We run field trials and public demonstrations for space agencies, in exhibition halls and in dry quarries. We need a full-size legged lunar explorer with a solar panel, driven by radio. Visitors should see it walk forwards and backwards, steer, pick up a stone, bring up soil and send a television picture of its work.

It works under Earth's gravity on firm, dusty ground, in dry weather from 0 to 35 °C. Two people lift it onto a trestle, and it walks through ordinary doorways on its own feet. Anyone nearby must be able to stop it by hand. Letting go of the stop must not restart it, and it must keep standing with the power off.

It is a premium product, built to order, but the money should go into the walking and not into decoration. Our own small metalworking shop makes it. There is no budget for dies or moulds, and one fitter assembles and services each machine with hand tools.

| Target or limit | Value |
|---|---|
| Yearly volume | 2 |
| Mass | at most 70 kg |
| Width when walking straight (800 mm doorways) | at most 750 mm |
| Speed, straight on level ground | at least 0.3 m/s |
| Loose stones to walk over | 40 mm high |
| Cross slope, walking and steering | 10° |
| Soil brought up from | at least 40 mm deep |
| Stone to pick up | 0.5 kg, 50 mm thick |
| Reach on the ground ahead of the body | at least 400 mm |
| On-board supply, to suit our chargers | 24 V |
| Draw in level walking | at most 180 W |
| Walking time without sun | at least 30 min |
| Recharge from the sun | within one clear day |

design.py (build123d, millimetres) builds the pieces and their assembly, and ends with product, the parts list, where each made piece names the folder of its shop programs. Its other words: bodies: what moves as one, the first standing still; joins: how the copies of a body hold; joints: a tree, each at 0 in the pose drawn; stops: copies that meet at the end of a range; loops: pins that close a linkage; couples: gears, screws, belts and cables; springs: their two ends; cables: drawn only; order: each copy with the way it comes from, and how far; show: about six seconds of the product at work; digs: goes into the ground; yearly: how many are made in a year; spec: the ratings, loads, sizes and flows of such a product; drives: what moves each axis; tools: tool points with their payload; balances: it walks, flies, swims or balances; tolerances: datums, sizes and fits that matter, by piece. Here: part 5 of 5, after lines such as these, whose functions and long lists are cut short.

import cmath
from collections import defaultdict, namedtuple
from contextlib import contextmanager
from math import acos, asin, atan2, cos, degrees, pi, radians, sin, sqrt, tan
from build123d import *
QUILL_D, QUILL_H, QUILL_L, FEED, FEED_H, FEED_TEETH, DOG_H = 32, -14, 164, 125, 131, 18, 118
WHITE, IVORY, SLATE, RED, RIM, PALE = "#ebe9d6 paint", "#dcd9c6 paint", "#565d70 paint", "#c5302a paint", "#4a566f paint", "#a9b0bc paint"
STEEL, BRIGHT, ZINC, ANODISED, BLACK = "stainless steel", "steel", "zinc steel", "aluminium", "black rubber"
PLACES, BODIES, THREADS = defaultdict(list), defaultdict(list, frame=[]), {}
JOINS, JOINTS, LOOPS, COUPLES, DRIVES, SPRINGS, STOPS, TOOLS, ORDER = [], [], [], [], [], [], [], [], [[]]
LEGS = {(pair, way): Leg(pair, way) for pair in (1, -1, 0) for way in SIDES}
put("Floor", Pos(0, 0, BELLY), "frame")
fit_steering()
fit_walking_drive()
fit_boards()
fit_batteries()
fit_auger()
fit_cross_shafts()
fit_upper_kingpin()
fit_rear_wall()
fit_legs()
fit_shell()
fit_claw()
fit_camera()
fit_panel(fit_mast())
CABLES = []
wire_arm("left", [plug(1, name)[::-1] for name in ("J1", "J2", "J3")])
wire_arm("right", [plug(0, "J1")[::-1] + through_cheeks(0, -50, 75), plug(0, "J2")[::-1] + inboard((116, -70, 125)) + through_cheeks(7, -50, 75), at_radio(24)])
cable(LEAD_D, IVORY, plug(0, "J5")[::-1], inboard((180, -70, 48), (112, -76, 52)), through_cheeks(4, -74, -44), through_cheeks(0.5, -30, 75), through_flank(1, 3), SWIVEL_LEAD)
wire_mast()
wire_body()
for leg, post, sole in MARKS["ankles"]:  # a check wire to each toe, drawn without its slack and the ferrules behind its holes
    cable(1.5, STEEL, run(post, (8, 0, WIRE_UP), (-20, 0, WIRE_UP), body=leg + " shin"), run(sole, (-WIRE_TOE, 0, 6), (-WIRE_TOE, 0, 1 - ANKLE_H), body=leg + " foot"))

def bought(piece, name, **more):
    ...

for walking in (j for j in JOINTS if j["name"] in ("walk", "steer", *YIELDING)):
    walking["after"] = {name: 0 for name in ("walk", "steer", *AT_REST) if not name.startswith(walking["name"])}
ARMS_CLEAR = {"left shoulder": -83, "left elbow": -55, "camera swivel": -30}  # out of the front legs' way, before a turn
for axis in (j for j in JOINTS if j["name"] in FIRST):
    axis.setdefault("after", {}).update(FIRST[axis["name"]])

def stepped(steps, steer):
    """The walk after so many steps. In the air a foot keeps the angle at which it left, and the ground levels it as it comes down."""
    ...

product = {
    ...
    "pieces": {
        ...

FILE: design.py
        **bought("Steering sector", "half-throated worm wheel sector, module 1.25, 13 of 60 teeth, aluminium bronze CuAl10Ni, two hubs, square bore", material="phosphor bronze", finish="bronze"),
        **bought("Ball joint socket", "studded rod end M6, hardened M8 stud, high misalignment", material="alloy steel 42CrMo4", finish="steel"),
        **bought("Ball joint stud", "studded rod end M6, hardened M8 stud, high misalignment", material="alloy steel 42CrMo4", finish="steel"),
        **bought("Rod end", "rod end ISO 12240-4 K, M6 female, bore 6", material="alloy steel 42CrMo4", finish="steel"),
        **bought("Rod end ball", "rod end ISO 12240-4 K, M6 female, bore 6", material="alloy steel 42CrMo4", finish="steel"),
        **bought("Shoulder screw", "shoulder screw ISO 7379 6x16, M5, class 12.9", material="alloy steel 42CrMo4", finish="steel"),
        **bought("Grooved pin", "grooved pin ISO 8740 6x20", material="stainless steel 304", finish="stainless steel"),
        **bought("Spring pin 6x32", "coiled spring pin, heavy duty, ISO 8748 6x32", material="spring steel", finish="steel"),
        **bought("Spring pin 8x32", "coiled spring pin, heavy duty, ISO 8748 8x32", material="spring steel", finish="steel"),
        **bought("Key 6x6x32", "parallel key DIN 6885 A 6x6x32", material="steel C45", finish="steel"),
        **bought("Key 6x6x22", "parallel key DIN 6885 A 6x6x22", material="steel C45", finish="steel"),
        **bought("Centring sleeve", "rubber washer 19x27x4", material="rubber", finish="black rubber"),
        **bought("Centring ring", "rubber washer 8x17x4", material="rubber", finish="black rubber"),
        **bought("Battery pad", "rubber strip 20x3, self-adhesive", material="rubber", finish="black rubber"),
        **bought("Panel nut M12", "panel nut M12x1", material="brass C360", finish="nickel"),
        **bought("Panel nut M16", "panel nut M16x1", material="brass C360", finish="nickel"),
        **bought("Thrust washer", "PTFE-faced thrust washer 10x18x1", material="phosphor bronze", finish="bronze"),
        **bought("Lower thrust washer", "PTFE-faced thrust washer 16x30x1", material="phosphor bronze", finish="bronze"),
        **bought("Axle washer", "PTFE-faced thrust washer 14x22x1", material="phosphor bronze", finish="bronze"),
        **bought("Worm washer", "PTFE-faced thrust washer 8x16x1", material="phosphor bronze", finish="bronze"),
        **bought("Spring stack", "disc spring stack DIN 2093 12.5x6.2x0.7, 30 packets of four, free length 93", material="spring steel", finish="steel"),
        **bought("Wave washer", "DIN137 M6"),
        **bought("Lock nut", "ISO4035 M6"),
        **bought("Clip 6", "DIN6799 6"),
        **bought("Clip 7", "DIN6799 7"),
        **bought("Clip 9", "DIN6799 9"),
        **bought("Shell screw", "ISO10642 M3x10", finish=WHITE),
        **bought("Deck screw", "ISO10642 M3x10", finish=SLATE),
        **bought("Deck rivet", "RIVET 3x5", finish=STEEL),
        **bought("Camera screw", "ISO10642 M3x10", finish=RED),
        **bought("Walking motor", "DC gear motor 24 V 150 W, planetary 52 mm 26:1, with spring brake and multi-turn absolute encoder", material="mild steel S235", finish="black paint", grams=1450),
        **bought("Walking motor shaft", "DC gear motor 24 V 150 W, planetary 52 mm 26:1, with spring brake and multi-turn absolute encoder", material="steel C45", finish="steel"),
        **bought("Servo motor", "DC gear motor 22 mm 24 V 20 W, planetary 128:1, 2 N m, with multi-turn absolute encoder", material="mild steel S235", finish="black paint", grams=150),
        **bought("Servo motor shaft", "DC gear motor 22 mm 24 V 20 W, planetary 128:1, 2 N m, with multi-turn absolute encoder", material="steel C45", finish="steel"),
        **bought("Slewing motor", "DC gear motor 22 mm 24 V 20 W, planetary 62:1, 1 N m, with multi-turn absolute encoder", material="mild steel S235", finish="black paint", grams=150),
        **bought("Slewing motor shaft", "DC gear motor 22 mm 24 V 20 W, planetary 62:1, 1 N m, with multi-turn absolute encoder", material="steel C45", finish="steel"),
        **bought("Arm motor", "DC gear motor 16 mm 24 V 6 W, planetary 186:1, 0.85 N m, with multi-turn absolute encoder", material="mild steel S235", finish="steel", grams=68),
        **bought("Arm motor shaft", "DC gear motor 16 mm 24 V 6 W, planetary 186:1, 0.85 N m, with multi-turn absolute encoder", material="steel C45", finish="steel"),
        **bought("Feed motor", "worm gear motor 24 V 5 W, 10 rpm, 1.5 N m, self-locking, with multi-turn absolute encoder", material="mild steel S235", finish="zinc steel", grams=165),
        **bought("Feed motor shaft", "worm gear motor 24 V 5 W, 10 rpm, 1.5 N m, self-locking, with multi-turn absolute encoder", material="steel C45", finish="steel"),
        **bought("Battery", "NiMH battery pack, ten C cells, 12 V 4.5 Ah, with fuse 30 A, thermistor and thermal cut-out", finish="#27508f plastic", grams=900),
        **bought("Radio", "command receiver and video transmitter 12 V 4 W", material="aluminium 6061-T6", finish="aluminium", grams=190),
        **bought("TV camera", "TV camera 12 V 3 W with 16 mm lens", material="aluminium 6061-T6", finish="black paint", grams=140),
        **bought("Stop button", "emergency stop button 16 mm, 24 V 3 A, normally closed", finish="red plastic", grams=25),
        **bought("Main switch", "toggle switch 12 mm, 28 V 20 A", finish="chrome", grams=25),
        **bought("Honeycomb core", "aluminium honeycomb core 11 mm, 9.5 mm cells, with potted M4 inserts", material="aluminium 5052-H32", finish="aluminium", grams=190),
        **bought("Cell array", "silicon solar cell array, 33 rows, 17 V 25 W", material="glass", finish="#2b3550 paint", grams=260),
        **bought("Lead bush", "rubber cable grommet 6.8x8x2.5", material="silicone", finish="black rubber"),
        **bought("Spar plug", "ribbed tube plug 20x2", material="rubber", finish="black rubber"),
        **bought("Shell grommet", "rubber grommet 10x13x2.5", material="silicone", finish="#e6e4d0 plastic"),
        **bought("Deck grommet", "rubber grommet 10x13x3", material="silicone", finish="black rubber"),
        **bought("Button screw M3x10", "ISO7380 M3x10"),
        **bought("Button screw M3x8", "ISO7380 M3x8"),
        **bought("Button screw M4x8", "ISO7380 M4x8"),
        **bought("Button screw M5x16", "ISO7380 M5x16"),
        **bought("Cap screw M3x12", "ISO4762 M3x12"),
        **bought("Cap screw M3x30", "ISO4762 M3x30"),
        **bought("Cap screw M4x12", "ISO4762 M4x12"),
        **bought("Cap screw M4x16", "ISO4762 M4x16"),
        **bought("Cap screw M4x25", "ISO4762 M4x25"),
        **bought("Cap screw M4x70", "ISO4762 M4x70"),
        **bought("Cap screw M5x25", "ISO4762 M5x25"),
        **bought("Cap screw M5x30", "ISO4762 M5x30"),
        **bought("Cap screw M5x35", "ISO4762 M5x35"),
        **bought("Countersunk screw M4x12", "ISO10642 M4x12"),
        **bought("Dowel 4x16", "ISO2338 4x16"),
        **bought("Dowel 4x20", "ISO2338 4x20"),
        **bought("Dowel 5x16", "ISO2338 5x16"),
        **bought("Dowel 5x30", "ISO2338 5x30"),
        **bought("Dowel 6x36", "ISO2338 6x36"),
        **bought("Hardened dowel 10x16", "hardened dowel pin ISO 8734 10x16", material="bearing steel 100Cr6", finish="steel"),
        **bought("Hardened dowel 3x16", "hardened dowel pin ISO 8734 3x16", material="bearing steel 100Cr6", finish="steel"),
        **bought("Hardened dowel 3x28", "hardened dowel pin ISO 8734 3x28", material="bearing steel 100Cr6", finish="steel"),
        **bought("Hardened dowel 6x16", "hardened dowel pin ISO 8734 6x16", material="bearing steel 100Cr6", finish="steel"),
        **bought("Hardened dowel 8x32", "hardened dowel pin ISO 8734 8x32", material="bearing steel 100Cr6", finish="steel"),
        **bought("Hardened dowel 8x40", "hardened dowel pin ISO 8734 8x40", material="bearing steel 100Cr6", finish="steel"),
        **bought("Set screw M3x4", "ISO4026 M3x4"),
        **bought("Set screw M3x6", "ISO4026 M3x6"),
        **bought("Set screw M4x8", "ISO4026 M4x8"),
        **bought("Set screw M5x6", "ISO4026 M5x6"),
        **bought("Standoff 12", "hexagon standoff M3x12, male and female", material="brass C360", finish="brass"),
        **bought("Standoff 14", "hexagon standoff M3x14, male and female", material="brass C360", finish="brass"),
        **bought("Standoff 8", "hexagon standoff M3x8, male and female", material="brass C360", finish="brass"),
    },
    "bodies": BODIES,
    "joins": JOINS,
    "joints": JOINTS,
    "stops": STOPS,
    "loops": LOOPS,
    "couples": COUPLES,
    "springs": SPRINGS,
    # Rails
    #   Battery  two packs in series at power board J1 and J4: 24 V, 4.5 Ah, fuse 20 A, then the main switch at J2
    #   Solar    two leaves in series at J5 and J6: 34 V, 1.5 A, through the charge switch, a diode and a fuse of 2 A into the battery.
    #            The switch lives on the panel, so it charges a flat or switched-off robot, and opens at 28 V; the command board
    #            raises that to 31.7 V for a full charge, which it ends at the voltage's peak, or when a pack's thermistor warms
    #   Logic    24 V from the main switch, fuse 2 A, with a 30 V suppressor; cut off at 19.8 V, back at 23.6 V: converters, relay and brake
    #   Drives   24 V, behind the 16 A relay: 10 A at most for walking and 0.6 A for steering; arms, panel and auger run only at a halt.
    #            Either stop button, in series at J9 and J10, cuts the coil and clears a latch, which only a new start command sets again
    #   Servo    24 V from Drives, fuse 4 A, by ribbon from J7 through the command board to both servo boards
    #   12 V     converter on the power board, 1 A: radio and camera, and the servo boards' controllers after a stop
    #   5 V      a converter on the power board and one on each servo board, 1 A: controllers and encoders
    # Loads; a servo's lead has six cores, two for its motor and four for its encoder, which keeps its count without power
    #   Walking motor, 7.4 A, limit 10 A               bridge on the power board, J3, 2 x 1.5 mm2 along the floor; a stall of 1 s stops the walk
    #   Its brake, 0.25 A, and its encoder             transistor and inputs at J8, six cores; fed through both stop buttons, it brakes without power
    #   Right shoulder and elbow, 0.25 A, limit 0.35   inner servo board J1 and J2, through the cheeks and the right grommet
    #   Auger feed, 0.2 A, limit 0.21                  inner servo board J3, over the left battery
    #   Panel tilt, limit 1 A; steering, limit 0.6     inner servo board J4, up the front strut, and outer J4, low through both cheeks
    #   Left shoulder and elbow, 0.25 A, limit 0.35    outer servo board J1 and J2, through the left grommet
    #   Claw, limit 0.21 A                             outer servo board J3, the same way
    #   Camera swivel, auger spin, 0.8 A, limit 1.2    inner servo board J5, through the right grommet, and outer J5, by a loop into the quill's groove
    #   Radio, 0.35 A                                  command board J2; it feeds the camera through the right arm and the antenna up the front strut
    #   Motor current, battery voltage to 39 V         shunts, read during the pulses, and a divider on the power board
    #   Pack thermistors, tilt                         command board J4 and J5, and an accelerometer on it: on a slope it narrows the steering
    "cables": CABLES,
    "drives": DRIVES,
    "tools": TOOLS,
    "order": ORDER[0],
    # Pairs of dowel holes are reamed through both pieces, lined up and clamped; the bulkheads' and the box's are then eased to slip
    "tolerances": {"together": [*[["Floor", piece] for piece in ("Right cheek", "Left cheek", "End plate", "Steering box")], ["Strut tube", "Strut sleeve"]]},
    "balances": True,
    "digs": ["Auger shaft-1", "Auger flight-3"],
    "spec": {"grams": 61000, "volts": 24, "watts": 180},
    "show": [
        {"move": {**stepped(0, 0), "auger spin": -540, "panel tilt": 25, "antenna": 150, "claw": 80}, "seconds": 1},
        {"move": {**stepped(0, 0), "auger feed": FEED, "left shoulder": 10, "left elbow": -18}, "seconds": 1},
        {"move": {**stepped(0, 0), "claw": 5, "right shoulder": 25, "right elbow": -15, **ARMS_CLEAR}, "seconds": 1},
        *[{"move": stepped(steps, steer), "seconds": 1, "steady": True} for steps, steer in enumerate((0, 0, 10, 20), 1)],
    ],
}
